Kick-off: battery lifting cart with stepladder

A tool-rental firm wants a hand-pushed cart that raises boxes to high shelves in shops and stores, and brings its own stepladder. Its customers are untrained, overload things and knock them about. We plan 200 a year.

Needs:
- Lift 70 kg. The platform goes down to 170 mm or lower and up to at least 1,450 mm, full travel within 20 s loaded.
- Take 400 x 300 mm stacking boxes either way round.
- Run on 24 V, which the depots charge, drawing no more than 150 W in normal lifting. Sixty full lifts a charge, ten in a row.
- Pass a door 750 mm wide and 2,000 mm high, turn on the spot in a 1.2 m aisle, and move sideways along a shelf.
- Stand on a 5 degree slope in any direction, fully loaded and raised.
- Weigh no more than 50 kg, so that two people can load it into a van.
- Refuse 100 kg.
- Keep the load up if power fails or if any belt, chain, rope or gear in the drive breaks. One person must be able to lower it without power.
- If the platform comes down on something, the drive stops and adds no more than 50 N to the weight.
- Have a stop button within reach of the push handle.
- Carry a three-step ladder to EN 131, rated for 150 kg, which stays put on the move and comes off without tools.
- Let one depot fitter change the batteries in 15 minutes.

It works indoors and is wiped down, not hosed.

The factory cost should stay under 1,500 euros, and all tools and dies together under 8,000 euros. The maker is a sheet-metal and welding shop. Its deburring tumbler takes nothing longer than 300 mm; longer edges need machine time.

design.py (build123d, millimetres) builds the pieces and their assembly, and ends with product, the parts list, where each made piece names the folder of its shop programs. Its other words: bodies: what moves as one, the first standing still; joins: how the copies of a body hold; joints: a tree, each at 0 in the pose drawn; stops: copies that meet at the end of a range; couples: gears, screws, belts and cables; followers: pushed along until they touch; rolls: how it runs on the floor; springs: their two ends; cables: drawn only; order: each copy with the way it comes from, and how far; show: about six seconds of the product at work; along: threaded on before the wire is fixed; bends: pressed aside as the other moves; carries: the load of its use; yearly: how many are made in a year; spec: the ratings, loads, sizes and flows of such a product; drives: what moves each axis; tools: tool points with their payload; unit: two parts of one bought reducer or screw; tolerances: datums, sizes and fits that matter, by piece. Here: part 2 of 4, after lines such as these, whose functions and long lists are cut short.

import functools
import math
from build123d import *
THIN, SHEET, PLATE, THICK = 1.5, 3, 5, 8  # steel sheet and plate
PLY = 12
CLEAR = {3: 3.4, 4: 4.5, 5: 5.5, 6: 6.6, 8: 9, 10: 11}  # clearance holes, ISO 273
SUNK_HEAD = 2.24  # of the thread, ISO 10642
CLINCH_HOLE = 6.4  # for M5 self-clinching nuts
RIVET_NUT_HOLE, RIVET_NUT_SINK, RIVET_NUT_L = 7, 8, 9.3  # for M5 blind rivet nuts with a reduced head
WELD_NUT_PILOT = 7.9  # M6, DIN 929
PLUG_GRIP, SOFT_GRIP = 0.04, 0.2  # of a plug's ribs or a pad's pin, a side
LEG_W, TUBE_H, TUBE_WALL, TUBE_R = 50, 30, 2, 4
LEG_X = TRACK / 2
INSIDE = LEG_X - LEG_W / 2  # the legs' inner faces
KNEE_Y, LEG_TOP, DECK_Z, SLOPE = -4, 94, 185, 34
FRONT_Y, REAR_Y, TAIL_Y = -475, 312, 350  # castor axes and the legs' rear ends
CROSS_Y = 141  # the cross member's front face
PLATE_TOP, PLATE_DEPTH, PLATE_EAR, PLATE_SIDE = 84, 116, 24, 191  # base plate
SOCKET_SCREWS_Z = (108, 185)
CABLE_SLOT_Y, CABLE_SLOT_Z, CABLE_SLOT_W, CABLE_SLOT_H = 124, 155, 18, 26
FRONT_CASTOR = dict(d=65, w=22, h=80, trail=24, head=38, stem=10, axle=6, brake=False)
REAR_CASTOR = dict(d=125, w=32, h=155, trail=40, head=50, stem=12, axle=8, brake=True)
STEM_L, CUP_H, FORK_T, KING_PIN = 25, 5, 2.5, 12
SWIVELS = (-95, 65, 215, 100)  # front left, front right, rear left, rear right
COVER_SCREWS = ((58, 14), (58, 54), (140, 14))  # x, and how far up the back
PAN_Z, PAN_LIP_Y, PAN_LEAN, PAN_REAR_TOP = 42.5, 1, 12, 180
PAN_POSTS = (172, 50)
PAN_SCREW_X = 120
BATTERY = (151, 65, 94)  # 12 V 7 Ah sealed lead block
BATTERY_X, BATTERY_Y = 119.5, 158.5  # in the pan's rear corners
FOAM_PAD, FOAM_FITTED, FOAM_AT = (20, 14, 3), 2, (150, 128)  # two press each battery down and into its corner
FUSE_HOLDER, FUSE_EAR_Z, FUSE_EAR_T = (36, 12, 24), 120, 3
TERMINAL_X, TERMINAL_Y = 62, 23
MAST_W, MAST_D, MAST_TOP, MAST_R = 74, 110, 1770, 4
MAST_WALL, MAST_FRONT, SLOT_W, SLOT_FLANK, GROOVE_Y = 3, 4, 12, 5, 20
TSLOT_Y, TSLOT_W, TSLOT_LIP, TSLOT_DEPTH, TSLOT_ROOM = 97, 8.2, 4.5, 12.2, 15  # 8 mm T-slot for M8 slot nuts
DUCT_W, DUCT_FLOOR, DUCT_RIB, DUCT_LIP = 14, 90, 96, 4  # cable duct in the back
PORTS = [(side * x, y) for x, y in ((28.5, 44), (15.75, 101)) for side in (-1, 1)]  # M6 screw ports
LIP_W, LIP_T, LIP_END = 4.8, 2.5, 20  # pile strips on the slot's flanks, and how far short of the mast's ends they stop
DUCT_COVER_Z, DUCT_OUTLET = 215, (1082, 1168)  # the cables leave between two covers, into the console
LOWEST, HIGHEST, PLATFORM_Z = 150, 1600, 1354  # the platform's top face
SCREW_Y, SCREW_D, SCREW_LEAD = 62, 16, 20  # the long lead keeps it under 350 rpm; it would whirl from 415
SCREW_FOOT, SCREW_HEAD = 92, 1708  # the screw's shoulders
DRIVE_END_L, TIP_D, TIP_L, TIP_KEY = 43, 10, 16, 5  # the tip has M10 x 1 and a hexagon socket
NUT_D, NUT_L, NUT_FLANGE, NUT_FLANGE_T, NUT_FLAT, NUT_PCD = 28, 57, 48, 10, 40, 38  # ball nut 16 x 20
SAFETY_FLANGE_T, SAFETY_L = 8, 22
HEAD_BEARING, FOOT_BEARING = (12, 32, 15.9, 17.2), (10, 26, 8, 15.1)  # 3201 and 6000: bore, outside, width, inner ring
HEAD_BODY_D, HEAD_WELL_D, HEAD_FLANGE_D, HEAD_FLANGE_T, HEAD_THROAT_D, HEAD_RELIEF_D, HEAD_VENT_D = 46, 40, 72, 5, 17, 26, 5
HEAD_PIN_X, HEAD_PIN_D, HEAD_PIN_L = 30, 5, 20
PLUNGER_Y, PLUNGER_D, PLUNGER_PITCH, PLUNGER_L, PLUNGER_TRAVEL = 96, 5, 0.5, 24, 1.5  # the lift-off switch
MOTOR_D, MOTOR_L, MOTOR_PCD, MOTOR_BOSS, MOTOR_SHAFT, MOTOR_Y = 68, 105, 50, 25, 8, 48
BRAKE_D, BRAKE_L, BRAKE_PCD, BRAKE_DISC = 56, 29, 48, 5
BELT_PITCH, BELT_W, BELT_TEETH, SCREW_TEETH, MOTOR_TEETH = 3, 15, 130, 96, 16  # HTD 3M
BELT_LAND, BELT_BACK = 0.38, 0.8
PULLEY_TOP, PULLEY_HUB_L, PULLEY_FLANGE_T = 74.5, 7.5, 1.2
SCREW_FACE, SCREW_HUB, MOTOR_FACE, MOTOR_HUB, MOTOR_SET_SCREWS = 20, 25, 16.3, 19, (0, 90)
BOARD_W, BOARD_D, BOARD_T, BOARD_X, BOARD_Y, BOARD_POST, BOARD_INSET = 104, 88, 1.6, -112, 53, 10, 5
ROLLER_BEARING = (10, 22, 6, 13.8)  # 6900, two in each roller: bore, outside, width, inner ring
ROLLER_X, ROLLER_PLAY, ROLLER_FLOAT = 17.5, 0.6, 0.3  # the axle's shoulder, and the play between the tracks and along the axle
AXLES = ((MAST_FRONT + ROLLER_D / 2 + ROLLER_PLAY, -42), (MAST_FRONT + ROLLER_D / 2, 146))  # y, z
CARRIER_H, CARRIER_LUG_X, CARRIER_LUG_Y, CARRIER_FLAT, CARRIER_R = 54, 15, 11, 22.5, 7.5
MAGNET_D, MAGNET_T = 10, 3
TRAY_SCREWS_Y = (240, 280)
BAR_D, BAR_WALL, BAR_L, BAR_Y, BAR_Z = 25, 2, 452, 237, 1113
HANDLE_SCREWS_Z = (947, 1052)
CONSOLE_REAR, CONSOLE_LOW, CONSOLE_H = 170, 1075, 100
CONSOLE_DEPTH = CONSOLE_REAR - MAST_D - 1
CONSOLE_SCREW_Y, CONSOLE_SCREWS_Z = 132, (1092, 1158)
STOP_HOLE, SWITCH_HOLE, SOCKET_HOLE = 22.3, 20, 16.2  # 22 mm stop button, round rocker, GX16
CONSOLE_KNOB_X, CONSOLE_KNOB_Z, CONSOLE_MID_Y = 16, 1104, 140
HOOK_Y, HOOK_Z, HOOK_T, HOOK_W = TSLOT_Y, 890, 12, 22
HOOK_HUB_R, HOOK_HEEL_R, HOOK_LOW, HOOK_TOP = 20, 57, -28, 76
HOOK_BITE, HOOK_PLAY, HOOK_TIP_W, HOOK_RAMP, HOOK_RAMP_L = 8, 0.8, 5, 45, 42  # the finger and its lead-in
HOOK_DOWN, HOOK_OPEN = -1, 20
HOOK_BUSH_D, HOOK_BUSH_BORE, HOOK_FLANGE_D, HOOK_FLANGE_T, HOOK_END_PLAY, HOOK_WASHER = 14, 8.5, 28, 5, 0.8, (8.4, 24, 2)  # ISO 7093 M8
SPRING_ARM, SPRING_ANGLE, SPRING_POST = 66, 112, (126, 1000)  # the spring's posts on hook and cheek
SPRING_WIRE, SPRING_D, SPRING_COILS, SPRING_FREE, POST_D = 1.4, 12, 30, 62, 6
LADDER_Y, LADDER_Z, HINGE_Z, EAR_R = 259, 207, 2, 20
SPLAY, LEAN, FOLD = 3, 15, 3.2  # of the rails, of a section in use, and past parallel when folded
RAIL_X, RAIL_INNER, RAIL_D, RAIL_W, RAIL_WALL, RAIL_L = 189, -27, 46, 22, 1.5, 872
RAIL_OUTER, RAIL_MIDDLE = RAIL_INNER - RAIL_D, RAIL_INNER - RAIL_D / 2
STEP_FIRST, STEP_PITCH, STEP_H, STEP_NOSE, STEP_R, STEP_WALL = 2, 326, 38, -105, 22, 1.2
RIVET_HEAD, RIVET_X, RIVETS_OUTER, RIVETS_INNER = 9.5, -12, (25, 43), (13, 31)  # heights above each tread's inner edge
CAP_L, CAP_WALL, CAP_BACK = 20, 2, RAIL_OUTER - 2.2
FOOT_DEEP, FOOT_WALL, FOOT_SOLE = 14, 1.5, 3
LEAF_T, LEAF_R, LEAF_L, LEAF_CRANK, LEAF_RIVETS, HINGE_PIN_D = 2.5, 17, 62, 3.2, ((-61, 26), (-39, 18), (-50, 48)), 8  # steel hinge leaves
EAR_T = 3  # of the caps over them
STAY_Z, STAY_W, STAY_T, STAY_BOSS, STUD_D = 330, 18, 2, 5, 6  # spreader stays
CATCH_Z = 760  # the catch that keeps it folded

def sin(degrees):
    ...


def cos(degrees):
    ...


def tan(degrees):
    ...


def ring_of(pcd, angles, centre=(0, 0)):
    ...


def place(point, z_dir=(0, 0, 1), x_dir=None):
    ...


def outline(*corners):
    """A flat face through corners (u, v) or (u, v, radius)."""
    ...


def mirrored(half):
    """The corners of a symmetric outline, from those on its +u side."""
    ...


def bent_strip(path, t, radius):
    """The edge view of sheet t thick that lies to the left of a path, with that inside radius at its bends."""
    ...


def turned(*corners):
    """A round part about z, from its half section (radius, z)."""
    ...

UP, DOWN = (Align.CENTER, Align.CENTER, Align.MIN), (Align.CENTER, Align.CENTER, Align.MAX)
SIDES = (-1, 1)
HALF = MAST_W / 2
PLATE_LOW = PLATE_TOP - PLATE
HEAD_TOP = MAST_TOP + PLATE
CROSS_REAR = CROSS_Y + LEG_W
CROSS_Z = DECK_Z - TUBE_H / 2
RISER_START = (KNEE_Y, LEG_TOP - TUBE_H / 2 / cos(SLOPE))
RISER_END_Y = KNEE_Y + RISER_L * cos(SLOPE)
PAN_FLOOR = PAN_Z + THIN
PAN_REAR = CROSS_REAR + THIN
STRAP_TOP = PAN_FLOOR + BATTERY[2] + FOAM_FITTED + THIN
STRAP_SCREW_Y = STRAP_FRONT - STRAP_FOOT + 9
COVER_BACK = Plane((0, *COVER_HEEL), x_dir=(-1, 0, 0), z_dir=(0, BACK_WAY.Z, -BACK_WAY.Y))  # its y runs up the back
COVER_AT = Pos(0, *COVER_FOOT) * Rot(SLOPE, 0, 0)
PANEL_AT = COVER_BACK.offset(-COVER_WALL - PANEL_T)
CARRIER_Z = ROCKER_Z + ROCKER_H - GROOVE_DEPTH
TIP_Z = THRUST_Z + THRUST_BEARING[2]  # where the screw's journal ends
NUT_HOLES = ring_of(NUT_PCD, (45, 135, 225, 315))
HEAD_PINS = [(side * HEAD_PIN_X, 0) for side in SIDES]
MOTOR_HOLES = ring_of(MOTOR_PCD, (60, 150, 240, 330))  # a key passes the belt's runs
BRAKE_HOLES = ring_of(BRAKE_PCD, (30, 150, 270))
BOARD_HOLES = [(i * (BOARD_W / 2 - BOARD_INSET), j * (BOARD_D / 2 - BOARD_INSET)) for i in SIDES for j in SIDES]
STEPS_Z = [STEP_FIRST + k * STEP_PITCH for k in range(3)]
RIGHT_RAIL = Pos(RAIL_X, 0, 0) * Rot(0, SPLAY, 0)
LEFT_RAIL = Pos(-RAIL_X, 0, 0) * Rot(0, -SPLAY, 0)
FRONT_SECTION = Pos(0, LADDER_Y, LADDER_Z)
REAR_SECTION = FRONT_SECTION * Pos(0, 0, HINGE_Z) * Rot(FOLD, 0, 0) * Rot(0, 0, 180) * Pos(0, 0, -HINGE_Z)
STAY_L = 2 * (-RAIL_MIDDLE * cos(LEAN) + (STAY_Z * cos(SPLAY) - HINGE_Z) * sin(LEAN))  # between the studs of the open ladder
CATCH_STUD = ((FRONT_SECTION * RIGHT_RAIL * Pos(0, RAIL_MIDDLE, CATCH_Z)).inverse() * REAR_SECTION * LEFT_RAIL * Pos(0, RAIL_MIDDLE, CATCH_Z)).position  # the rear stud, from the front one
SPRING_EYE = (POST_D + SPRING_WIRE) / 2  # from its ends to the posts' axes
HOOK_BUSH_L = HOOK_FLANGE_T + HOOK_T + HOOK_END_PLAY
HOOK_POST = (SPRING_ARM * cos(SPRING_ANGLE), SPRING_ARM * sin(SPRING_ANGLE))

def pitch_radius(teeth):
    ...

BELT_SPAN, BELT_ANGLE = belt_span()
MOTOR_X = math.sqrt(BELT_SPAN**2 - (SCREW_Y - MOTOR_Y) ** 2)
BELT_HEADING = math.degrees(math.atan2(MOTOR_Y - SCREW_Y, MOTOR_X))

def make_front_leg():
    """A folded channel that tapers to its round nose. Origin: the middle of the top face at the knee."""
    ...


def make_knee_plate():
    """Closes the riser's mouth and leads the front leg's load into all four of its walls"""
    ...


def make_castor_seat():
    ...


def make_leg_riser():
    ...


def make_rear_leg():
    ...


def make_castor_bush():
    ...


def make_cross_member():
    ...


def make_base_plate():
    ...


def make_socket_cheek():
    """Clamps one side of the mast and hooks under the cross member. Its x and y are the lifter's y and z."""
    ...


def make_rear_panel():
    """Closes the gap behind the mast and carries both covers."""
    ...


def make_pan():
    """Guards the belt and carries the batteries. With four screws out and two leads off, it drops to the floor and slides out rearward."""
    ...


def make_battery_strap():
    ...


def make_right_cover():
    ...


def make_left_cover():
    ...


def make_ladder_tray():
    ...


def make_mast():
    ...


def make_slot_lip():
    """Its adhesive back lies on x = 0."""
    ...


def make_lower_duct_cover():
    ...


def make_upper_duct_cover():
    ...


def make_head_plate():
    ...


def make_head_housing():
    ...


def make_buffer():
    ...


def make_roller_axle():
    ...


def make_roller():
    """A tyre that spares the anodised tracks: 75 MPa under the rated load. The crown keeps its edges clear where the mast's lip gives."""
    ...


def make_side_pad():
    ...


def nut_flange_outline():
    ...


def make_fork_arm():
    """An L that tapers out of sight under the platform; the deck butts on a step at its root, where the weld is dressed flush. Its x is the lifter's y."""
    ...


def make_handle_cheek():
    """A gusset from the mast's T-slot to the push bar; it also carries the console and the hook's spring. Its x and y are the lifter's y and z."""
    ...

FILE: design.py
def make_console():
    """A folded box, open toward the mast. Its face lies on z = 0 and its y points up."""
    middle = CONSOLE_LOW + CONSOLE_H / 2
    with BuildPart() as console:
        for plane, half, across in ((Plane.XZ, HALF, CONSOLE_H / 2), (Plane.YZ, CONSOLE_H / 2, HALF)):
            with BuildSketch(plane):
                add(bent_strip([(half, -CONSOLE_DEPTH), (half, 0), (-half, 0), (-half, -CONSOLE_DEPTH)], THIN, THIN))
            extrude(amount=across - 2 * THIN, both=True)
        for x, d in ((-CONSOLE_KNOB_X, SWITCH_HOLE), (CONSOLE_KNOB_X, SOCKET_HOLE)):
            with Locations((x, CONSOLE_KNOB_Z - middle, 0)):
                Hole(d / 2, THIN)
        for side, d in ((1, STOP_HOLE), (-1, SOCKET_HOLE)):
            with Locations(place((0, side * CONSOLE_H / 2, CONSOLE_MID_Y - CONSOLE_REAR), (0, side, 0))):
                Hole(d / 2, THIN)
        with Locations(*[place((0, z - middle, CONSOLE_SCREW_Y - CONSOLE_REAR), (1, 0, 0)) for z in CONSOLE_SCREWS_Z]):
            Hole(CLINCH_HOLE / 2)
    return console.part


def make_ladder_hook():
    """A spring holds it on the lowest step of the folded ladder's front, which leans on its heel. The finger lies above the pivot, so that a pull draws it down.
    The step lifts it by its ramp as the ladder is stowed, and the head of a handle screw in its slot stops it both ways. Its round nose ends short of the hand control. Origin: the pivot."""
    pivot = Vector(HOOK_Y, HOOK_Z)
    rest = (FRONT_SECTION * Pos(0, 0, STEPS_Z[2]) * Plane.YZ.location * step_outline(0, STEP_NOSE, STEP_BACK)).bounding_box().max.Z - HOOK_Z
    edge = Vector(LADDER_Y + STEP_BACK, LADDER_Z + STEPS_Z[2] + tread(STEP_BACK) + STEP_H / cos(LEAN)) - pivot  # of the step, where the finger catches
    tip = edge + Vector(HOOK_PLAY, -HOOK_BITE)
    nose = tip + Vector(HOOK_TIP_W, 0) + Vector(HOOK_RAMP_L, 0).rotate(Axis.Z, HOOK_RAMP)
    head, head_d = Vector(TSLOT_Y, HANDLE_SCREWS_Z[0]) - pivot, CAP_HEAD[8]
    bearing, play = math.degrees(math.atan2(head.Y, head.X)), math.degrees(0.3 / head.length)
    with BuildPart() as hook:
        with BuildSketch() as side:
            Circle(HOOK_HEEL_R)
            add(outline((0, HOOK_LOW), (tip.X, HOOK_LOW), (tip.X, rest), (0, rest)), mode=Mode.INTERSECT)
            add(outline((-HOOK_HUB_R, HOOK_LOW, HOOK_HUB_R), (HOOK_HUB_R, HOOK_LOW), (HOOK_HUB_R, rest), (tip.X, rest, 6), (tip.X, tip.Y, 1.5), (tip.X + HOOK_TIP_W, tip.Y, 4), (nose.X, nose.Y, HOOK_W / 2),
                        (nose.X, rest + HOOK_W + 4, HOOK_W / 2), (90, rest + HOOK_W, 60), (HOOK_HUB_R, HOOK_TOP, 40), (HOOK_POST[0] - 16, HOOK_TOP, 14)))
            fillet([corner for corner in side.vertices() if abs(math.hypot(corner.X, corner.Y) - HOOK_HEEL_R) < 0.01], 3)
            SlotArc(Edge.make_circle(head.length, start_angle=bearing - HOOK_OPEN + play, end_angle=bearing - HOOK_DOWN - play), head_d + 0.6, mode=Mode.SUBTRACT)
            Circle(HOOK_BUSH_D / 2 + 0.15, mode=Mode.SUBTRACT)
        extrude(amount=HOOK_T)
        with Locations(HOOK_POST):
            Hole(5 / 2)
    return hook.part


def hook_bush_skin():
    """From the sleeve's end down to the flange, which lies across the mast's T-slot on z = 0"""
    sleeve, flange = HOOK_BUSH_D / 2, HOOK_FLANGE_D / 2
    return [(sleeve - 0.5, HOOK_BUSH_L), (sleeve, HOOK_BUSH_L - 0.5), (sleeve, HOOK_FLANGE_T), (flange - 0.5, HOOK_FLANGE_T), (flange, HOOK_FLANGE_T - 0.5), (flange, 0)]


def make_hook_bush():
    return turned((HOOK_BUSH_BORE / 2, HOOK_BUSH_L), *hook_bush_skin(), (HOOK_BUSH_BORE / 2, 0))


def make_hook_spring():
    """Pulls with 20 N, which takes 8 N at the nose to lift."""
    with BuildPart() as spring:
        Cylinder(SPRING_D / 2, SPRING_L, align=UP)
        Hole(SPRING_D / 2 - SPRING_WIRE)
        with Locations(*[place((0, 0, z), (0, 1, 0)) for z in (SPRING_EYE, SPRING_L - SPRING_EYE)]):
            Hole(POST_D / 2)
    return spring.part


# ======== Bought: stepladder
def tread(y):
    """The height at y of a tread, which is level when the section leans in use."""
    return (RAIL_INNER - y) * tan(LEAN)


def step_outline(inset, front, back):
    """The outline of a step between two values of y, set in from its tread, its rounded nose and its underside."""
    low, high = inset / cos(LEAN), (STEP_H - inset) / cos(LEAN)
    if front > STEP_NOSE:
        return outline((back, tread(back) + low, 0.8), (front, tread(front) + low, 0.8), (front, tread(front) + high, 0.8), (back, tread(back) + high, 0.8))
    tip = STEP_NOSE + inset * (cos(LEAN) + sin(LEAN))
    brow = tip + (STEP_H - 2 * inset) * sin(LEAN)
    return outline((back, tread(back) + low, 0.8), (tip, tread(tip) + low, 4 - inset), (brow, tread(brow) + high, STEP_R - inset), (back, tread(back) + high, 0.8))


STEP_BACK, STEP_WEB = RAIL_INNER - RAIL_WALL, RAIL_OUTER + RAIL_WALL  # the two walls that are riveted


@functools.cache
def step_section():
    with BuildSketch() as section:
        add(step_outline(0, STEP_NOSE, STEP_BACK))
        add(step_outline(STEP_WALL, STEP_WEB + STEP_WALL, STEP_BACK - STEP_WALL), mode=Mode.SUBTRACT)
        with BuildSketch(mode=Mode.SUBTRACT):
            add(step_outline(STEP_WALL, STEP_NOSE, STEP_BACK))
            with Locations((STEP_WEB, 0)):
                Rectangle(RAIL_D, 4 * STEP_H, align=(Align.MIN, Align.CENTER), mode=Mode.SUBTRACT)
        with Locations(*[(y, tread(y)) for y in range(-96, -30, 12)]):  # ribs against slipping
            RegularPolygon(0.8, 4)
    return section.sketch


def step_half(level):
    """From the middle to where a step's tread ends inside the rail."""
    return RAIL_X + STEPS_Z[level] * tan(SPLAY) - RAIL_WALL - 0.5


def nose_half(level):
    """From the middle to where the nose is cut back for the rail."""
    return step_half(level) - RAIL_W + 1.7


def step(level):
    with BuildPart() as half:
        with BuildSketch(Plane.YZ):
            add(step_section())
        extrude(amount=step_half(level) + RAIL_W)
        split(bisect_by=Plane((step_half(level), 0, 0), z_dir=(-cos(SPLAY), 0, sin(SPLAY))))
        with Locations((nose_half(level), STEP_WEB, 0)):
            Box(RAIL_D, RAIL_D, 4 * STEP_H, align=(Align.MIN, Align.MAX, Align.CENTER), mode=Mode.SUBTRACT)
        mirror(about=Plane.YZ)
    return half.part


def make_top_step():
    return step(0)


def make_middle_step():
    return step(1)


def make_low_step():
    return step(2)


@functools.cache
def rivet_head():
    return turned((0, 0), (RIVET_HEAD / 2, 0), (RIVET_HEAD / 2, 0.6), (RIVET_HEAD / 4, 1.7, 4), (0, 1.7))


@functools.cache
def make_right_rail():
    """A channel, open toward the steps, with the heads of their rivets; x = 0 is its outer face."""
    with BuildPart() as rail:
        with BuildSketch():
            add(outline((-RAIL_W, RAIL_OUTER, 0.5), (0, RAIL_OUTER, 2), (0, RAIL_INNER, 2), (-RAIL_W, RAIL_INNER, 0.5), (-RAIL_W, STEP_BACK, 0.5), (-RAIL_WALL, STEP_BACK, 0.5), (-RAIL_WALL, STEP_WEB, 0.5), (-RAIL_W, STEP_WEB, 0.5)))
        extrude(amount=RAIL_L)
        split(bisect_by=Plane((0, RAIL_INNER, 0), z_dir=(0, sin(LEAN), cos(LEAN))))
        with Locations(*[place((RIVET_X, y, z / cos(SPLAY) + up), (0, way, 0)) for z in STEPS_Z for y, way, ups in ((RAIL_OUTER, -1, RIVETS_OUTER), (RAIL_INNER, 1, RIVETS_INNER)) for up in ups]):
            add(rivet_head())
    return rail.part


def make_left_rail():
    return mirror(make_right_rail(), Plane.YZ)


def step_cap_body(inset, length):
    """The cap's outside or its hollow, along x, with one degree of draft."""
    with BuildPart() as body:
        for x in (0, length):
            with BuildSketch(Plane.YZ.offset(x)) as section:
                add(step_outline(inset + x * tan(1), STEP_NOSE, STEP_BACK))
                with Locations((CAP_BACK - inset - x * tan(1), 0)):
                    Rectangle(2 * RAIL_D, 4 * STEP_H, align=(Align.MIN, Align.CENTER), mode=Mode.SUBTRACT)
                fillet(section.vertices().sort_by(Axis.X)[-2:], CAP_WALL + 0.8 - inset)
        loft()
    return body.part


@functools.cache
def make_right_step_cap():
    with BuildPart() as cap:
        add(step_cap_body(0, CAP_L))
        add(step_cap_body(CAP_WALL, CAP_L - CAP_WALL), mode=Mode.SUBTRACT)
    return cap.part


def make_left_step_cap():
    return mirror(make_right_step_cap(), Plane.YZ)


def make_ladder_foot():
    """The rail's end lies on z = 0."""
    with BuildPart() as foot:
        with BuildSketch(Plane.XY.offset(-FOOT_DEEP)):
            RectangleRounded(RAIL_W + 2 * FOOT_WALL, RAIL_D + 2 * FOOT_WALL, 3)
        extrude(amount=FOOT_DEEP + RAIL_D)
        split(bisect_by=Plane((0, RAIL_D / 2, FOOT_SOLE), z_dir=(0, -sin(LEAN), -cos(LEAN))))
        Box(RAIL_W, RAIL_D, FOOT_DEEP, align=DOWN, mode=Mode.SUBTRACT)
    return foot.part


HINGE_BORE = RIGHT_RAIL.inverse() * place((RAIL_X, 0, HINGE_Z), (1, 0, 0))  # as the right rail sees it


def hinge_leaf(crank):
    """A steel plate, riveted to the right rail's outer face; the outer leaf is cranked to pass the inner one."""
    with BuildPart() as leaf:
        with BuildSketch(Plane.XY.offset(-EAR_R)):
            add(bent_strip([(crank, EAR_R), *[(crank, -EAR_R - 1), (0, RAIL_INNER - 2)] * bool(crank), (0, RAIL_OUTER)], LEAF_T, 1))
        extrude(amount=EAR_R + LEAF_L)
        with BuildSketch(Plane.YZ):
            with Locations((0, HINGE_Z)):
                Circle(LEAF_R)
            add(outline((RAIL_OUTER + 4, tread(RAIL_OUTER) + 2, 4), (RAIL_INNER, 1), (0, -LEAF_R / 2), (0, HINGE_Z + LEAF_R - 1), (RAIL_INNER - 6, LEAF_L, 8), (RAIL_OUTER + 4, LEAF_L, 6)))
        extrude(amount=LEAF_CRANK + LEAF_T, mode=Mode.INTERSECT)
        with Locations(*[place((LEAF_T, y, z), (1, 0, 0)) for y, z in LEAF_RIVETS]):
            add(rivet_head())
        with Locations(HINGE_BORE):
            Hole(HINGE_PIN_D / 2 + 0.1)
    return leaf.part


def make_inner_hinge_leaf():
    return hinge_leaf(0)


def make_outer_hinge_leaf():
    return mirror(hinge_leaf(LEAF_CRANK), Plane.YZ)


def hinge_cap(ear_x):
    """Closes the right rail's top end, and shrouds one side of the hinge."""
    sole = FOOT_SOLE / cos(LEAN)
    with BuildPart() as cap:
        with BuildSketch(Plane.YZ.offset(-RAIL_W)):
            add(outline((RAIL_OUTER, tread(RAIL_OUTER)), (RAIL_OUTER, tread(RAIL_OUTER) - sole, 1), (RAIL_INNER, -sole), (RAIL_INNER + FOOT_SOLE, -sole), (RAIL_INNER + FOOT_SOLE, -0.8), (RAIL_INNER, 0)))
        extrude(amount=RAIL_W + max(ear_x + EAR_T, LEAF_T))
        with BuildSketch(Plane.YZ.offset(ear_x)):
            with Locations((0, HINGE_Z + (ear_x + EAR_T) * tan(SPLAY))):
                Circle(EAR_R)
            add(outline((RAIL_INNER, -sole), (0, -LEAF_R / 2), (0, HINGE_Z + EAR_R - 1), (RAIL_INNER, EAR_R + 8, 3)))
        extrude(amount=EAR_T)
        with Locations(HINGE_BORE):
            Hole(HINGE_PIN_D / 2 + 0.1)
    return cap.part


def make_inner_hinge_cap():
    return hinge_cap(-EAR_T)


def make_outer_hinge_cap():
    return mirror(hinge_cap(LEAF_CRANK + LEAF_T), Plane.YZ)


def make_hinge_pin():
    """A steel rivet, set at both ends."""
    r, half = HINGE_PIN_D / 2, (LEAF_CRANK + LEAF_T) / 2 + EAR_T + 0.5
    end = [(r, half), (r + 2.5, half), (r + 2.5, half + 1.5, 1), (0, half + 1.5)]
    return turned(*end, *[(u, -v, *rest) for u, v, *rest in reversed(end)])


def make_stay_stud():
    r, neck = STUD_D / 2, STAY_BOSS + STAY_T + 0.2
    return turned((0, 0), (r, 0), (r, neck), (r + 2.5, neck), (r + 2.5, neck + 1.5, 1), (0, neck + 1.5))


@functools.cache
def make_right_stay():
    """Turns on a stud of the front rail, along which it lies; in use, its notch drops over the rear rail's stud."""
    with BuildPart() as stay:
        with BuildSketch(Plane.YZ.offset(STAY_BOSS)):
            with Locations((0, -STAY_L / 2 - 3)):
                SlotCenterToCenter(STAY_L + 6, STAY_W, rotation=90)
            with Locations((STAY_W / 2, -STAY_L)):
                SlotCenterToCenter(STAY_W, STUD_D + 0.4, mode=Mode.SUBTRACT)
        extrude(amount=STAY_T)
        with Locations(place((0, 0, 0), (1, 0, 0))):
            Cylinder(STUD_D, STAY_BOSS, align=UP)
            Hole(STUD_D / 2 + 0.1)
    return stay.part


def make_left_stay():
    return mirror(make_right_stay(), Plane.YZ)


def make_ladder_catch():
    """Turns on a stud of the front right rail; its notch drops over a stud of the rear one and keeps the ladder folded."""
    reach = math.hypot(CATCH_STUD.Y, CATCH_STUD.Z)
    bearing = math.degrees(math.atan2(CATCH_STUD.Z, CATCH_STUD.Y))
    with BuildPart() as catch:
        with BuildSketch(Plane.YZ.offset(STAY_BOSS)):
            with Locations(*ring_of(reach + STUD_D, [bearing])):
                SlotCenterToCenter(reach + STUD_D, STAY_W, rotation=bearing)
            SlotArc(Edge.make_circle(reach, start_angle=bearing - 20, end_angle=bearing - math.degrees(0.2 / reach)), STUD_D + 0.4, mode=Mode.SUBTRACT)
        extrude(amount=STAY_T)
        with Locations(place((0, 0, 0), (1, 0, 0))):
            Cylinder(STUD_D, STAY_BOSS, align=UP)
            Hole(STUD_D / 2 + 0.1)
    return catch.part


# ======== Control board
def make_control_board():
    with BuildPart() as board:
        with BuildSketch():
            RectangleRounded(BOARD_W, BOARD_D, 3)
            with Locations(*BOARD_HOLES):
                Circle(3.2 / 2, mode=Mode.SUBTRACT)
        extrude(amount=BOARD_T)
    return board.part


# ======== Bought: fasteners
KEY_SIZE = {3: 2.5, 4: 3, 5: 4, 6: 5, 8: 6}
CAP_HEAD = {3: 5.5, 4: 7, 5: 8.5, 6: 10, 8: 13}


def headed(d, length, head, key):
    """A screw along -z, from its head's half section, with a hexagon socket."""
    top, tip = head[-1][1], min(0.6, 0.12 * d)
    with BuildPart() as screw:
        add(turned((0, -length), (d / 2 - tip, -length), (d / 2, tip - length), *head, (0, top)))
        with BuildSketch(Plane.XY.offset(top)):
            RegularPolygon(key / 2, 6, major_radius=False)
        extrude(amount=-0.5 * d, mode=Mode.SUBTRACT)
    return screw.part


def make_cap_screw(d, length):  # ISO 4762
    r = CAP_HEAD[d] / 2
    return headed(d, length, [(d / 2, 0), (r, 0), (r, 0.9 * d), (r - 0.08 * d, d)], KEY_SIZE[d])


def make_button_screw(d, length):  # ISO 7380
    r, k = {3: 5.7, 4: 7.6, 5: 9.5, 6: 10.5}[d] / 2, 0.55 * d
    return headed(d, length, [(d / 2, 0), (r, 0), (r, 0.3 * k, 0.1 * d), (0.75 * r, 0.75 * k, 0.4 * d), (0.42 * d, k)], {3: 2, 4: 2.5, 5: 3, 6: 4}[d])


def make_countersunk_screw(d, length):  # ISO 10642
    return headed(d, length, [(d / 2, -0.62 * d), (SUNK_HEAD * d / 2, 0)], d - 2)


def make_shoulder_screw(length):  # ISO 7379, 6 with M5
    return headed(5, 9.5, [(2.5, -2.4), (1.9, -2.4), (1.9, 0), (3, 0), (3, length), (5, length), (5, length + 4.1), (4.6, length + 4.5)], 3)


def make_dowel_pin():  # ISO 2338
    r = HEAD_PIN_D / 2
    return turned((0, 0), (r - 0.5, 0), (r, 0.5), (r, HEAD_PIN_L - 0.5), (r - 0.5, HEAD_PIN_L), (0, HEAD_PIN_L))


def make_set_screw():  # ISO 4026, M3 x 6
    return headed(3, 6, [(1.5, 0)], 1.5)


def make_nut(d, flats, height, collar=0):
    with BuildPart() as nut:
        with BuildSketch():
            RegularPolygon(flats / 2, 6, major_radius=False)
        extrude(amount=height)
        if collar:
            Cylinder(0.46 * flats, height + collar, align=UP)
        Hole(d / 2)
    return nut.part


def make_washer(bore, outside, t):
    return turned((bore / 2, 0), (outside / 2, 0), (outside / 2, t), (bore / 2, t))


def make_clinch_nut():
    return turned((2.5, -0.9), (3.2, -0.9), (3.2, 0), (4.35, 0), (4.35, 2), (2.5, 2))


def make_weld_nut():  # DIN 929, M6
    with BuildPart() as nut:
        add(make_nut(6, 11, 5))
        Cylinder(WELD_NUT_PILOT / 2, 0.5, align=DOWN)
        Hole(6 / 2)
    return nut.part


def make_rivet_nut():
    """As set in a tube's wall, whose face lies on z = 0."""
    body, collar = RIVET_NUT_HOLE / 2 - 0.03, 1.35 * RIVET_NUT_HOLE / 2
    return turned((2.8, 0), (body + 0.5, 0), (body, -0.5), (body, -TUBE_WALL), (collar, -TUBE_WALL, 0.5), (collar, -TUBE_WALL - 1.4, 0.5), (body, -TUBE_WALL - 1.4),
                  (body, 0.4 - RIVET_NUT_L), (body - 0.4, -RIVET_NUT_L), (2.5, -RIVET_NUT_L), (2.5, 5.5 - RIVET_NUT_L), (2.8, 5.5 - RIVET_NUT_L))


def make_slot_nut():
    with BuildPart() as nut:
        with BuildSketch(Plane.YZ.offset(-8)):
            add(outline(*mirrored([(3.9, 1.2), (3.9, 0), (6.75, 0), (6.75, -4), (4.35, -6.4)])))
        extrude(amount=22)
        with Locations((11.6, 0, -5.95)):
            Sphere(1.75)
        Hole(8 / 2)
    return nut.part


def make_standoff(d, length, stud, flats):
    with BuildPart() as standoff:
        with BuildSketch():
            RegularPolygon(flats / 2, 6, major_radius=False)
        extrude(amount=length)
        Cylinder(d / 2, stud, align=DOWN)
        with Locations((0, 0, length)):
            Hole(d / 2, 2 * d)
    return standoff.part


def make_circlip(inner, outer, t, gap):
    with BuildPart() as clip:
        add(make_washer(inner, outer, t))
        Box(gap, outer, t, align=(Align.CENTER, Align.MAX, Align.MIN), mode=Mode.SUBTRACT)
    return clip.part


def make_parallel_key():  # DIN 6885 A, 3 x 3 x 16
    with BuildPart() as key:
        with BuildSketch():
            SlotOverall(16, 3)
        extrude(amount=3)
    return key.part


def make_tube_plug(w, h, radius, wall, grip):
    """A ribbed plug; the tube's end lies on z = 0."""
    with BuildPart() as plug:
        for inset, z, height in ((0, 0, 5), (wall + 1.2, -12, 12), *[(wall - grip, z, 0.9) for z in (-4, -7.5, -11)]):
            with BuildSketch(Plane.XY.offset(z)):
                Circle(radius - inset) if w == h else RectangleRounded(w - 2 * inset, h - 2 * inset, radius - inset)
            extrude(amount=height)
        fillet(plug.faces().sort_by(Axis.Z)[-1].edges(), 2)
    return plug.part


def make_head_plug():
    r = HEAD_WELL_D / 2
    return turned((0, 0), (r - 1.3, 0), (r - 1.3, -6), (r - 0.3, -6), (r + SOFT_GRIP, -4.5), (r - 0.1, -3), (r - 0.1, 0), (r + 2, 0), (r + 2, 1.5, 1), (0, 1.5))


def make_grommet():
    with BuildPart() as grommet:
        for grow, z, height in ((0, 0, PLATE), (3, -1, 1), (3, PLATE, 1)):
            with BuildSketch(Plane.XY.offset(z)):
                SlotOverall(CABLE_SLOT_H + grow, CABLE_SLOT_W + grow, rotation=90)
                SlotOverall(CABLE_SLOT_H - 2, CABLE_SLOT_W - 2, rotation=90, mode=Mode.SUBTRACT)
            extrude(amount=height)
    return grommet.part


# ======== Bought: castors. Origin: the head's top; the wheel trails toward +x
def make_castor_head(c):
    under = -CUP_H - FORK_T - 0.4
    return turned((0, STEM_L), (c["stem"] / 2 - 1, STEM_L), (c["stem"] / 2, STEM_L - 1), (c["stem"] / 2, 0), (c["head"] / 2, 0, 2.5), (c["head"] / 2, -CUP_H), (KING_PIN / 2, -CUP_H),
                  (KING_PIN / 2, under), (KING_PIN / 2 + 2.5, under), (KING_PIN / 2 + 2.5, under - 2), (0, under - 2))


def make_castor_fork(c):
    top, axle, hub, r = -CUP_H - 0.2, (c["trail"], c["d"] / 2 - c["h"]), c["w"] + 4, c["d"] / 2
    with BuildPart() as fork:
        with BuildSketch(Plane.XY.offset(top)):
            Circle(c["head"] / 2)
            Rectangle(0.8 * c["head"], hub + 2 * FORK_T)
            Circle(KING_PIN / 2 + 0.1, mode=Mode.SUBTRACT)
        extrude(amount=-FORK_T)
        with BuildSketch(Plane.XZ.offset(hub / 2), Plane.XZ.offset(-hub / 2 - FORK_T)):
            add(outline((-0.4 * c["head"], top), (0.4 * c["head"], top), (axle[0] + 1.5 * c["axle"], axle[1] + 0.3 * r, 12), (axle[0] + 1.3 * c["axle"], axle[1] - 1.5 * c["axle"], c["axle"]),
                        (axle[0] - c["axle"], axle[1] - 1.5 * c["axle"], c["axle"]), (-0.4 * c["head"], top - 0.4 * r, 8)))
        extrude(amount=FORK_T)
        if c["brake"]:  # the pedal, which locks wheel and swivel; drawn released and in one with the fork
            with BuildSketch(Plane.XZ):
                add(bent_strip([(12, top - FORK_T), (axle[0] + 10, top - FORK_T - 1), (axle[0] + r - 4, axle[1] + r - 4), (axle[0] + r + 12, axle[1] + r - 4)], FORK_T, 8))
            extrude(amount=hub / 2, both=True)
        with Locations(place((axle[0], 0, axle[1]), (0, 1, 0))):
            Cylinder(c["axle"] / 2, hub + 2 * FORK_T)
            with Locations(*[(0, 0, side * (hub / 2 + FORK_T + 1.5)) for side in SIDES]):
                Cylinder(0.85 * c["axle"], 3)
    return fork.part


def make_castor_wheel(c):
    r, w, bore = c["d"] / 2, c["w"] / 2, c["axle"] / 2 + 0.1
    half = [(bore, w + 1.8), (bore + 5, w + 1.8), (bore + 6, 0.6 * w), (0.66 * r, 0.6 * w), (0.72 * r, w), (r, w, 0.6 * w)]
    with BuildPart() as wheel:
        with Locations(place((c["trail"], 0, r - c["h"]), (0, 1, 0))):
            add(turned(*half, *[(p[0], -p[1], *p[2:]) for p in reversed(half)]))
    return wheel.part


# ======== Bought: drive
KEY_Z = PULLEY_TOP - 11


def make_ball_screw():
    """Origin: the lower shoulder. The keyway faces +x. The upper journal is hardened and ground for the clutch.
    Without power, a key in the tip winds the load down, with 8 N m against the motor's brake, 20 mm a turn."""
    # The right-hand ball track is left off
    length, foot, head, neck, tip = SCREW_HEAD - SCREW_FOOT, FOOT_BEARING[0] / 2, HEAD_BEARING[0] / 2, TIP_Z - SCREW_FOOT, TIP_D / 2
    with BuildPart() as screw:
        add(turned((0, -DRIVE_END_L), (foot - 0.5, -DRIVE_END_L), (foot, 0.5 - DRIVE_END_L), (foot, -9.1), (4.8, -9.1), (4.8, -8), (foot, -8), (foot, 0), (SCREW_D / 2 - 0.8, 0), (SCREW_D / 2, 0.8),
                   (SCREW_D / 2, length - 0.3), (SCREW_D / 2 - 0.3, length), (head, length), (head, neck - 0.3), (head - 0.3, neck), (tip, neck), (tip, neck + TIP_L - 0.5), (tip - 0.5, neck + TIP_L), (0, neck + TIP_L)))
        with Locations(place((foot - 1.8, 0, KEY_Z - SCREW_FOOT), (1, 0, 0), (0, 0, 1))):
            add(make_parallel_key(), mode=Mode.SUBTRACT)
        with BuildSketch(Plane.XY.offset(neck + TIP_L)):
            RegularPolygon(TIP_KEY / 2, 6, major_radius=False)
        extrude(amount=-TIP_KEY, mode=Mode.SUBTRACT)
    return screw.part


def flanged_nut(flange_t, reach):
    """A flange below z = 0, and a sleeve up or down to z = reach."""
    with BuildPart() as nut:
        with BuildSketch():
            add(nut_flange_outline())
            with Locations(*NUT_HOLES):
                Circle(CLEAR[5] / 2, mode=Mode.SUBTRACT)
        extrude(amount=-flange_t)
        Cylinder(NUT_D / 2, abs(reach), align=UP if reach > 0 else DOWN)
        chamfer(nut.edges().filter_by(GeomType.CIRCLE).sort_by(Axis.Z)[-1 if reach > 0 else 0], 0.8)
        Hole(SCREW_D / 2 + 0.2)
    return nut.part


def make_ball_nut():
    return flanged_nut(NUT_FLANGE_T, NUT_L - NUT_FLANGE_T)


def make_safety_nut():
    return flanged_nut(SAFETY_FLANGE_T, -SAFETY_L)


def make_inner_ring(bearing):
    """The balls run in its groove."""
    bore, _, width, inner = bearing
    r, middle = inner / 2, width / 2
    return turned((bore / 2, 0), (r, 0), (r, middle - 2), (r - 1.4, middle, 2), (r, middle + 2), (r, width), (bore / 2, width))


def make_outer_ring(bearing):
    """With its seals and its row of balls."""
    _, outside, width, inner = bearing
    bore, r, land, middle = inner / 2 + 0.1, outside / 2, outside / 2 - 2.6, width / 2
    return turned((bore, 0.3), (land, 0.3), (land, 0), (r, 0), (r, width), (land, width), (land, width - 0.3), (bore, width - 0.3), (bore, middle + 2), (bore - 1.4, middle, 2), (bore, middle - 2))


def make_pulley(teeth, bore, hub, face, set_screws=(0,), flanged=False):
    """An HTD 3M pulley with its hub upward, a groove on +x, and a set screw or keyway there; the hub's top lies on z = 0."""
    r, low = pitch_radius(teeth) - BELT_LAND, -PULLEY_HUB_L - PULLEY_FLANGE_T * flanged - face
    with BuildPart() as pulley:
        with BuildSketch(Plane.XY.offset(low)):
            Circle(r)
            with PolarLocations(r, teeth):
                SlotOverall(2.6, 2, mode=Mode.SUBTRACT)
        extrude(amount=face)
        if flanged:
            with Locations((0, 0, low), (0, 0, -PULLEY_HUB_L)):
                Cylinder(r + 2, PULLEY_FLANGE_T, align=DOWN)
        Cylinder(hub / 2, PULLEY_HUB_L, align=DOWN)
        Hole(bore / 2)
        with Locations(*[Rot(0, 0, turn) * place((hub / 2, 0, -PULLEY_HUB_L / 2), (1, 0, 0)) for turn in set_screws]):
            Hole(3 / 2, hub / 2)
        if bore == FOOT_BEARING[0]:
            Box(bore / 2 + 1.4, 3, 4 * face, align=(Align.MIN, Align.CENTER, Align.CENTER), mode=Mode.SUBTRACT)
    return pulley.part

def on_belt(s, h):
    """The point s along the belt, clockwise from where it leaves the large pulley, and h outside its pitch line."""
    large, small, a = pitch_radius(SCREW_TEETH), pitch_radius(MOTOR_TEETH), BELT_ANGLE
    run, wrap = BELT_SPAN * math.cos(a), small * (math.pi - 2 * a)
    if s < run:
        return (large + h) * math.sin(a) + s * math.cos(a), (large + h) * math.cos(a) - s * math.sin(a)
    if s < run + wrap:
        turn = math.pi / 2 - a - (s - run) / small
        return BELT_SPAN + (small + h) * math.cos(turn), (small + h) * math.sin(turn)
    s -= run + wrap
    if s < run:
        return BELT_SPAN + (small + h) * math.sin(a) - s * math.cos(a), -(small + h) * math.cos(a) - s * math.sin(a)
    turn = a - math.pi / 2 - (s - run) / large
    return (large + h) * math.cos(turn), (large + h) * math.sin(turn)


def make_belt():
    tooth = ((-1.05, 0), (-0.5, 1.1), (0.5, 1.1), (1.05, 0))
    inside = [on_belt((k + 0.5) * BELT_PITCH + along, -BELT_LAND - deep) for k in range(BELT_TEETH) for along, deep in tooth]
    (x1, y1), (x2, y2) = on_belt(0, BELT_BACK), on_belt(BELT_SPAN * math.cos(BELT_ANGLE), BELT_BACK)
    with BuildPart() as belt:
        with BuildLine() as back:
            Line((x1, y1), (x2, y2))
            ThreePointArc((x2, y2), (BELT_SPAN + pitch_radius(MOTOR_TEETH) + BELT_BACK, 0), (x2, -y2))
            Line((x2, -y2), (x1, -y1))
            ThreePointArc((x1, -y1), (-pitch_radius(SCREW_TEETH) - BELT_BACK, 0), (x1, y1))
        extrude(Face(back.wire(), [Wire.make_polygon(inside)]), BELT_W, dir=(0, 0, 1))
    return belt.part


def pulley_turn(tooth, centre_x):
    """The angle at which a pulley takes that tooth of the belt in a groove."""
    x, y = on_belt((tooth + 0.5) * BELT_PITCH, 0)
    return BELT_HEADING + math.degrees(math.atan2(y, x - centre_x))


def make_motor():
    """Its flange lies on z = 0; the brake bolts to its steel rear shield, and the leads leave at +y."""
    r, bore = MOTOR_D / 2, MOTOR_SHAFT / 2 + 0.1
    with BuildPart() as motor:
        add(turned((bore, -2), (MOTOR_BOSS / 2, -2), (MOTOR_BOSS / 2, 0), (r, 0, 1), (r, 12), (r - 0.5, 12), (r - 0.5, MOTOR_L - 16), (r, MOTOR_L - 16), (r, MOTOR_L, 1), (bore, MOTOR_L)))
        with Locations(place((0, r - 2, MOTOR_L - 26), (0, 1, 0))):
            Cylinder(5, 5, align=UP)
        with Locations(*[place((x, y, 0), (0, 0, -1)) for x, y in MOTOR_HOLES]):
            Hole(5 / 2, 10)
        with Locations(*[(x, y, MOTOR_L) for x, y in BRAKE_HOLES]):
            Hole(3 / 2, 9)
    return motor.part


def make_motor_shaft():
    """Two flats for the pulley's set screws, and a key for the brake's hub."""
    r, tip = MOTOR_SHAFT / 2, SCREW_FOOT - DRIVE_END_L - PLATE_TOP
    with BuildPart() as shaft:
        add(turned((0, tip), (r - 0.5, tip), (r, tip + 0.5), (r, MOTOR_L + 11.5), (r - 0.5, MOTOR_L + 12), (0, MOTOR_L + 12)))
        with Locations(*[Rot(0, 0, turn) * Pos(r - 0.5, 0, PULLEY_TOP - PLATE_TOP) for turn in MOTOR_SET_SCREWS]):
            Box(r, 2 * r, -tip, align=(Align.MIN, Align.CENTER, Align.MAX), mode=Mode.SUBTRACT)
        with Locations((r, 0, MOTOR_L + 5)):
            Box(1.6, 2, 8)
    return shaft.part


def make_brake():
    with BuildPart() as brake:
        add(turned((7.5, BRAKE_DISC), (BRAKE_D / 2 - 0.5, BRAKE_DISC), (BRAKE_D / 2 - 0.5, BRAKE_DISC + 3), (BRAKE_D / 2, BRAKE_DISC + 3), (BRAKE_D / 2, BRAKE_L, 0.6), (7.5, BRAKE_L)))
        with Locations(*BRAKE_HOLES):
            Cylinder(5.5 / 2, BRAKE_DISC, align=UP)
            Hole(3.2 / 2)
    return brake.part


def make_brake_rotor():
    with BuildPart() as rotor:
        Cylinder(BRAKE_PCD / 2 - 3.75, BRAKE_DISC, align=UP)
        Cylinder(7, 10, align=UP)
        Hole(MOTOR_SHAFT / 2)
        Box(MOTOR_SHAFT / 2 + 1, 2, 10, align=(Align.MIN, Align.CENTER, Align.MIN), mode=Mode.SUBTRACT)
    return rotor.part


# ======== Bought: electrics
def make_battery():
    """Its two 4.8 mm tabs stand at the -x end and point to its middle: plus at +y, minus at -y."""
    with BuildPart() as battery:
        Box(*BATTERY, align=UP)
        fillet(battery.edges(), 2)
        with Locations(*[(-TERMINAL_X, side * TERMINAL_Y, BATTERY[2]) for side in SIDES]):
            Box(0.8, 4.8, 6, align=UP)
            with Locations((0, 0, 5.6)):
                Box(8, 4.8, 0.8, align=(Align.MIN, Align.CENTER, Align.CENTER))
    return battery.part


def make_fuse_holder():
    """Its ear's hole lies on the origin, its back on y = 0, and a lead leaves each end."""
    with BuildPart() as holder:
        with Locations((0, 0, 8)):
            Box(*FUSE_HOLDER, align=(Align.CENTER, Align.MAX, Align.MIN))
        fillet(holder.edges().filter_by(Axis.Z), 3)
        with BuildSketch(Plane.XZ):
            RectangleRounded(14, 20, 4)
            Circle(CLEAR[5] / 2, mode=Mode.SUBTRACT)
        extrude(amount=FUSE_EAR_T)
    return holder.part


def make_foam_pad():
    with BuildPart() as pad:
        Box(*FOAM_PAD, align=UP)
    return pad.part


def make_limit_switch():
    """Slides behind the duct's ribs, where a set screw jams it; y = 0 is the duct's floor."""
    with BuildPart() as switch:
        with BuildSketch():
            add(outline(*mirrored([(DUCT_W / 2 - 0.2, 0.3), (DUCT_W / 2 - 0.2, DUCT_RIB - DUCT_FLOOR), (4, DUCT_RIB - DUCT_FLOOR), (4, 7.5)])))
        extrude(amount=15, both=True)
        with Locations(place((0, 0, 10), (0, 1, 0))):
            Hole(3 / 2)
    return switch.part


def make_plunger_switch():
    """Screws into the head plate from below, up to its collar; the plate's top lies on z = 0."""
    r = PLUNGER_D / 2
    with BuildPart() as switch:
        add(turned((0, -PLUNGER_L), (r, -PLUNGER_L), (r, -0.5), (1.3, -0.5), (1.3, -7), (0, -7)))
        with BuildSketch(Plane.XY.offset(-PLATE)):
            RegularPolygon(7 / 2, 6, major_radius=False, rotation=90)
        extrude(amount=-3)
        Hole(1.3, 7)
    return switch.part


def make_plunger():
    """Drawn pressed."""
    return turned((0, -6), (1.25, -6), (1.25, 0, 0.6), (0, 0))


def make_magnet():
    return turned((0, 0), (MAGNET_D / 2, 0), (MAGNET_D / 2, MAGNET_T), (0, MAGNET_T))


def make_stop_body():
    return turned((0, -13), (11, -13), (11, 0), (14.75, 0), (14.75, 11, 1.2), (9.2, 11), (9.2, 5), (0, 5))


def make_stop_head():
    return turned((0, 10.2), (9, 10.2), (9, 20), (15, 20, 1.5), (15, 39, 9.5), (0, 39))


def make_stop_contacts():
    with BuildPart() as contacts:
        with Locations((0, 0, -13)):
            Box(29.5, 29.5, 6, align=DOWN)
            with GridLocations(10, 0, 2, 1):
                Box(9.7, 38, 34, align=DOWN)
    return contacts.part


def make_switch_body():
    with BuildPart() as body:
        add(turned((0, -14), (9.85, -14), (9.85, 0), (11.5, 0), (11.5, 2, 1), (0, 2)))
        with BuildSketch(Plane.XZ):  # sprung wings
            add(outline(*mirrored([(9.85, -THIN), (10.5, -THIN - 0.2), (9.6, -13)])))
        extrude(amount=2.5, both=True)
        Sphere(8.5, mode=Mode.SUBTRACT)
        with Locations(*[(0, side * 3.5, -14) for side in SIDES]):
            Box(4.8, 0.8, 8, align=DOWN)
    return body.part


def make_switch_rocker():
    with BuildPart() as rocker:
        Sphere(8.3)
        split(bisect_by=Plane((0, 0, 3), z_dir=(0, -sin(10), cos(10))), keep=Keep.BOTTOM)
        split(bisect_by=Plane.XY.offset(-4))
    return rocker.part


def make_panel_socket(pins):
    """GX16; the panel's back lies on z = 0."""
    with BuildPart() as socket:
        add(turned((0, -7.5), (8, -7.5), (8, -2.5), (9.5, -2.5), (9.5, 0), (8, 0), (8, 11.5), (6.6, 11.5), (6.6, 1), (0, 1)))
        with PolarLocations(3.8, pins, 45):
            with Locations((0, 0, -12)):
                Cylinder(0.75, 21.5, align=UP)
    return socket.part


def make_hand_control_plug():
    with BuildPart() as plug:
        add(turned((0, 1), (6.45, 1), (6.45, 11.5), (8, 11.5), (8, 4.5), (9.5, 4.5), (9.5, 15), (8.5, 15), (8.5, 29), (5.5, 32), (5.5, 40), (0, 40)))
        with PolarLocations(3.8, 4, 45):
            Cylinder(0.8, 10, align=UP, mode=Mode.SUBTRACT)
    return plug.part


REMOTE_W, REMOTE_T, REMOTE_L, REMOTE_BUTTONS, REMOTE_LAMP = 44, 20, 90, (-8, -36), -58


def make_hand_control():
    """Clips on the push bar, whose axis is its x."""
    back = BAR_D / 2 + 2
    with BuildPart() as control:
        with Locations((0, back, back)):
            Box(REMOTE_W, REMOTE_T, REMOTE_L, align=(Align.CENTER, Align.MIN, Align.MAX))
        fillet(control.edges(), 6)
        with BuildSketch(Plane.YZ):
            Circle(back + 0.5)
            Circle(BAR_D / 2, mode=Mode.SUBTRACT)
            Rectangle(BAR_D, BAR_D - 1.4, align=(Align.MAX, Align.CENTER), mode=Mode.SUBTRACT)
        extrude(amount=12, both=True)
        with Locations(*[place((0, back + REMOTE_T, z), (0, 1, 0)) for z in REMOTE_BUTTONS]):
            Hole(9.2, 5)
        with Locations(place((0, back + REMOTE_T, REMOTE_LAMP), (0, 1, 0))):
            Hole(5 / 2, 4)
    return control.part


def make_hand_control_button():
    return turned((0, -3), (9, -3), (9, 2.5, 1.5), (0, 2.5))


def make_hand_control_lamp():
    return turned((0, -4), (2.5, -4), (2.5, 1.5, 1.2), (0, 1.5))


# ======== Where the copies stand
X, Y, Z = Vector(1, 0, 0), Vector(0, 1, 0), Vector(0, 0, 1)
SCREW_TURN = Pos(0, SCREW_Y, 0) * Rot(0, 0, pulley_turn(BELT_TEETH - 1, 0))
MOTOR_AT = Pos(MOTOR_X, MOTOR_Y, PLATE_TOP)
MOTOR_TURN = MOTOR_AT * Rot(0, 0, pulley_turn(round(BELT_SPAN * math.cos(BELT_ANGLE) / BELT_PITCH) + 2, BELT_SPAN))
CASTORS = [Pos(side * LEG_X, y, castor["h"]) * Rot(0, 0, turn) for (side, y, castor), turn in zip(((-1, FRONT_Y, FRONT_CASTOR), (1, FRONT_Y, FRONT_CASTOR), (-1, REAR_Y, REAR_CASTOR), (1, REAR_Y, REAR_CASTOR)), SWIVELS)]
ROLLERS = [(side, y, PLATFORM_Z + z) for y, z in AXLES for side in SIDES]
ROLLER_BEARINGS = [place((side * (ROLLER_X + k * ROLLER_BEARING[2]), y, z), X * side) for side, y, z in ROLLERS for k in (0, 1)]
SLOT_NUTS = [(side, z) for z in (*SOCKET_SCREWS_Z, *HANDLE_SCREWS_Z) for side in SIDES]
LIMITS_Z = [z + CARRIER_Z + CARRIER_H / 2 for z in (LOWEST, HIGHEST)]
SECTIONS = (FRONT_SECTION, REAR_SECTION)
STOP_AT = Pos(0, CONSOLE_MID_Y, CONSOLE_LOW + CONSOLE_H) * Rot(0, 0, 90)
SWITCH_AT = place((CONSOLE_KNOB_X, CONSOLE_REAR, CONSOLE_KNOB_Z), Y, -X)
CHARGE_AT = place((-CONSOLE_KNOB_X, CONSOLE_REAR - THIN, CONSOLE_KNOB_Z), Y, X)
REMOTE_SOCKET_AT = place((0, CONSOLE_MID_Y, CONSOLE_LOW + THIN), -Z, X)
REMOTE_FACE_Y = BAR_Y + BAR_D / 2 + 2 + REMOTE_T
HOOK_X = HALF + HOOK_FLANGE_T
SPRING_X = HOOK_X + HOOK_T + 9
SPRING_POSTS = [Vector(SPRING_X, HOOK_Y + HOOK_POST[0], HOOK_Z + HOOK_POST[1]), Vector(SPRING_X, *SPRING_POST)]
SPRING_WAY = (SPRING_POSTS[1] - SPRING_POSTS[0]).normalized()
SPRING_ENDS = [SPRING_POSTS[0] - SPRING_WAY * SPRING_EYE, SPRING_POSTS[1] + SPRING_WAY * SPRING_EYE]
SPRING_L = (SPRING_ENDS[1] - SPRING_ENDS[0]).length
RAILS = (LEFT_RAIL, RIGHT_RAIL)
STAY_PIVOTS = [FRONT_SECTION * rail * Pos(0, RAIL_MIDDLE, STAY_Z) for rail in RAILS]
CATCH_PIVOT = FRONT_SECTION * RIGHT_RAIL * Pos(0, RAIL_MIDDLE, CATCH_Z)


def upright(x, z=0):
    """For a flat piece that is drawn in side view, and runs from x toward +x."""
    return place((x, 0, z), X, Y)


def cap_places(side):
    return [section * Pos(side * nose_half(level), 0, STEPS_Z[level]) for section in SECTIONS for level in range(3)]


if __name__ == "__main__":
    front_leg, castor_seat, leg_riser, rear_leg, castor_bush = make_front_leg(), make_castor_seat(), make_leg_riser(), make_rear_leg(), make_castor_bush()
    knee_plate, socket_cheek, battery_strap, battery, slot_lip, buffer = make_knee_plate(), make_socket_cheek(), make_battery_strap(), make_battery(), make_slot_lip(), make_buffer()
    roller_axle, roller, inner_ring, outer_ring, side_pad = make_roller_axle(), make_roller(), make_inner_ring(ROLLER_BEARING), make_outer_ring(ROLLER_BEARING), make_side_pad()
    fork_arm, handle_cheek, dowel_pin = make_fork_arm(), make_handle_cheek(), make_dowel_pin()
    left_rail, right_rail, top_step, middle_step, low_step = make_left_rail(), make_right_rail(), make_top_step(), make_middle_step(), make_low_step()
    left_cap, right_cap, ladder_foot, inner_cap, outer_cap = make_left_step_cap(), make_right_step_cap(), make_ladder_foot(), make_inner_hinge_cap(), make_outer_hinge_cap()
    inner_leaf, outer_leaf, hinge_pin, stay_stud = make_inner_hinge_leaf(), make_outer_hinge_leaf(), make_hinge_pin(), make_stay_stud()
    front_head, front_fork, front_wheel = make_castor_head(FRONT_CASTOR), make_castor_fork(FRONT_CASTOR), make_castor_wheel(FRONT_CASTOR)
    rear_head, rear_fork, rear_wheel = make_castor_head(REAR_CASTOR), make_castor_fork(REAR_CASTOR), make_castor_wheel(REAR_CASTOR)
    cap_screw, button_screw, countersunk_screw = map(functools.cache, (make_cap_screw, make_button_screw, make_countersunk_screw))
    nut, washer, standoff, tube_plug = map(functools.cache, (make_nut, make_washer, make_standoff, make_tube_plug))
    slot_nut, clinch_nut, set_screw, weld_nut, rivet_nut = make_slot_nut(), make_clinch_nut(), make_set_screw(), make_weld_nut(), make_rivet_nut()
    grommet, limit_switch, button, foam_pad = make_grommet(), make_limit_switch(), make_hand_control_button(), make_foam_pad()

    assembly = Compound(children=[
        Pos(0, 0, PLATE_LOW) * make_base_plate(),  # Base plate-1
        *[Pos(side * LEG_X, KNEE_Y - PLATE, LEG_TOP) * front_leg for side in SIDES],  # Front leg
        *[place((side * LEG_X, KNEE_Y, LEG_TOP), -Y, X) * knee_plate for side in SIDES],  # Knee plate
        *[Pos(side * LEG_X, FRONT_Y, FRONT_CASTOR["h"]) * castor_seat for side in SIDES],  # Castor seat
        *[Pos(side * LEG_X, *RISER_START) * Rot(SLOPE, 0, 0) * leg_riser for side in SIDES],  # Leg riser
        *[Pos(side * LEG_X, RISER_END_Y, CROSS_Z) * rear_leg for side in SIDES],  # Rear leg
        *[Pos(side * LEG_X, REAR_Y, DECK_Z - TUBE_H) * castor_bush for side in SIDES],  # Castor bush
        Pos(-INSIDE, CROSS_Y + LEG_W / 2, CROSS_Z) * Rot(0, 0, -90) * make_cross_member(),  # Cross member-1
        *[Pos(side * LEG_X, y, DECK_Z) * rivet_nut for y in TRAY_SCREWS_Y for side in SIDES],  # Rivet nut
        *[place((side * PAN_SCREW_X, CROSS_REAR, CROSS_Z), Y) * rivet_nut for side in SIDES],  # Rivet nut
        # Socket and handle cheeks are welded 0.5 wider than the mast, and their screws draw them in; drawn as tightened
        *[upright(x) * socket_cheek for x in (-HALF - PLATE, HALF)],  # Socket cheek
        PANEL_AT.location * make_rear_panel(),  # Rear panel-1
        *[place((side * LEG_X, TAIL_Y, CROSS_Z), Y, X) * tube_plug(LEG_W, TUBE_H, TUBE_R, TUBE_WALL, PLUG_GRIP) for side in SIDES],  # Leg plug
        *[upright(x) * Pos(CABLE_SLOT_Y, CABLE_SLOT_Z) * grommet for x in (-HALF - PLATE, HALF)],  # Grommet
        *[at * front_head for at in CASTORS[:2]],  # Front castor head
        *[at * front_fork for at in CASTORS[:2]],  # Front castor fork
        *[at * front_wheel for at in CASTORS[:2]],  # Front castor wheel
        *[Pos(side * LEG_X, FRONT_Y, LEG_TOP) * nut(10, 16, 8.4, 3) for side in SIDES],  # Castor nut
        *[at * rear_head for at in CASTORS[2:]],  # Rear castor head
        *[at * rear_fork for at in CASTORS[2:]],  # Rear castor fork
        *[at * rear_wheel for at in CASTORS[2:]],  # Rear castor wheel
        Pos(0, 0, 0) * make_pan(),  # Pan-1
        *[place((side * PAN_POSTS[0], PAN_POSTS[1], PLATE_LOW), -Z) * standoff(5, PLATE_LOW - PAN_FLOOR, 8, 8) for side in SIDES],  # Pan standoff
        *[place((side * PAN_POSTS[0], PAN_POSTS[1], PAN_Z), -Z) * button_screw(5, 10) for side in SIDES],  # Pan screw
        *[place((side * BATTERY_X, STRAP_SCREW_Y, PAN_Z), -Z) * button_screw(5, 10) for side in SIDES],  # Pan screw
        *[place((x, PAN_REAR, z), Y) * button_screw(5, 12) for x, z in ((-PAN_SCREW_X, CROSS_Z), (PAN_SCREW_X, CROSS_Z), (0, FUSE_EAR_Z))],  # Pan rear screw
        Pos(0, CROSS_REAR, FUSE_EAR_Z) * make_fuse_holder(),  # Battery fuse-1
        place((0, CROSS_REAR - FUSE_EAR_T, FUSE_EAR_Z), -Y) * nut(5, 8, 4.7, 1.5),  # Fuse holder nut-1
        *[Pos(side * BATTERY_X, BATTERY_Y, PAN_FLOOR) * Rot(0, 0, 90 + 90 * side) * battery for side in SIDES],  # Battery
        *[place((side * (HALF + PLATE), *FOAM_AT), X * side, Y) * foam_pad for side in SIDES],  # Battery pad
        *[place((side * BATTERY_X, BATTERY_Y, STRAP_TOP - THIN), -Z, X) * foam_pad for side in SIDES],  # Battery pad
        *[Pos(side * BATTERY_X, 0, 0) * battery_strap for side in SIDES],  # Battery strap
        *[Pos(side * BATTERY_X, STRAP_SCREW_Y, PAN_FLOOR + THIN) * clinch_nut for side in SIDES],  # Clinch nut
        COVER_AT * make_left_cover(),  # Left cover-1
        COVER_AT * make_right_cover(),  # Right cover-1
        *[COVER_BACK.location * Pos(-side * x, up) * button_screw(4, 8) for side in SIDES for x, up in COVER_SCREWS],  # Cover screw
        Pos(0, 0, DECK_Z + PLY) * make_ladder_tray(),  # Ladder tray-1
        *[Pos(side * LEG_X, y, DECK_Z + PLY) * countersunk_screw(5, 25) for y in TRAY_SCREWS_Y for side in SIDES],  # Tray screw

        Pos(0, 0, PLATE_TOP) * make_mast(),  # Mast-1
        *[Pos(side * SLOT_W / 2, SLOT_FLANK / 2, PLATE_TOP + LIP_END) * Rot(0, 0, 90 - 90 * side) * slot_lip for side in SIDES],  # Slot lip
        Pos(0, MAST_D, DUCT_COVER_Z) * make_lower_duct_cover(),  # Lower duct cover-1
        Pos(0, MAST_D, DUCT_OUTLET[1]) * make_upper_duct_cover(),  # Upper duct cover-1
        *[Pos(0, DUCT_FLOOR, z) * limit_switch for z in LIMITS_Z],  # Limit switch
        *[place((0, DUCT_FLOOR + 6, z + 10), Y) * set_screw for z in LIMITS_Z],  # Set screw, thread lock
        *[place((side * (HALF - TSLOT_LIP), TSLOT_Y, z), X * side, Z) * slot_nut for side, z in (*SLOT_NUTS, (1, HOOK_Z))],  # Slot nut
        *[place((side * (HALF + PLATE), TSLOT_Y, z), X * side) * cap_screw(8, 16) for side, z in SLOT_NUTS[:4]],  # Mast screw
        *[place((x, y, PLATE_LOW), -Z) * button_screw(6, 20) for x, y in PORTS],  # Port screw
        *[Pos(x, y, HEAD_TOP) * countersunk_screw(6, 20) for x, y in PORTS],  # Head screw
        Pos(0, 0, MAST_TOP) * make_head_plate(),  # Head plate-1
        Pos(0, PLUNGER_Y, HEAD_TOP) * make_plunger_switch(),  # Lift-off switch-1
        Pos(0, PLUNGER_Y, HEAD_TOP) * make_plunger(),  # Lift-off switch plunger-1
        Pos(0, SCREW_Y, HEAD_TOP) * make_head_housing(),  # Head bearing housing-1
        *[Pos(x, SCREW_Y + y, HEAD_TOP + HEAD_FLANGE_T - HEAD_PIN_L) * dowel_pin for x, y in HEAD_PINS],  # Head pin
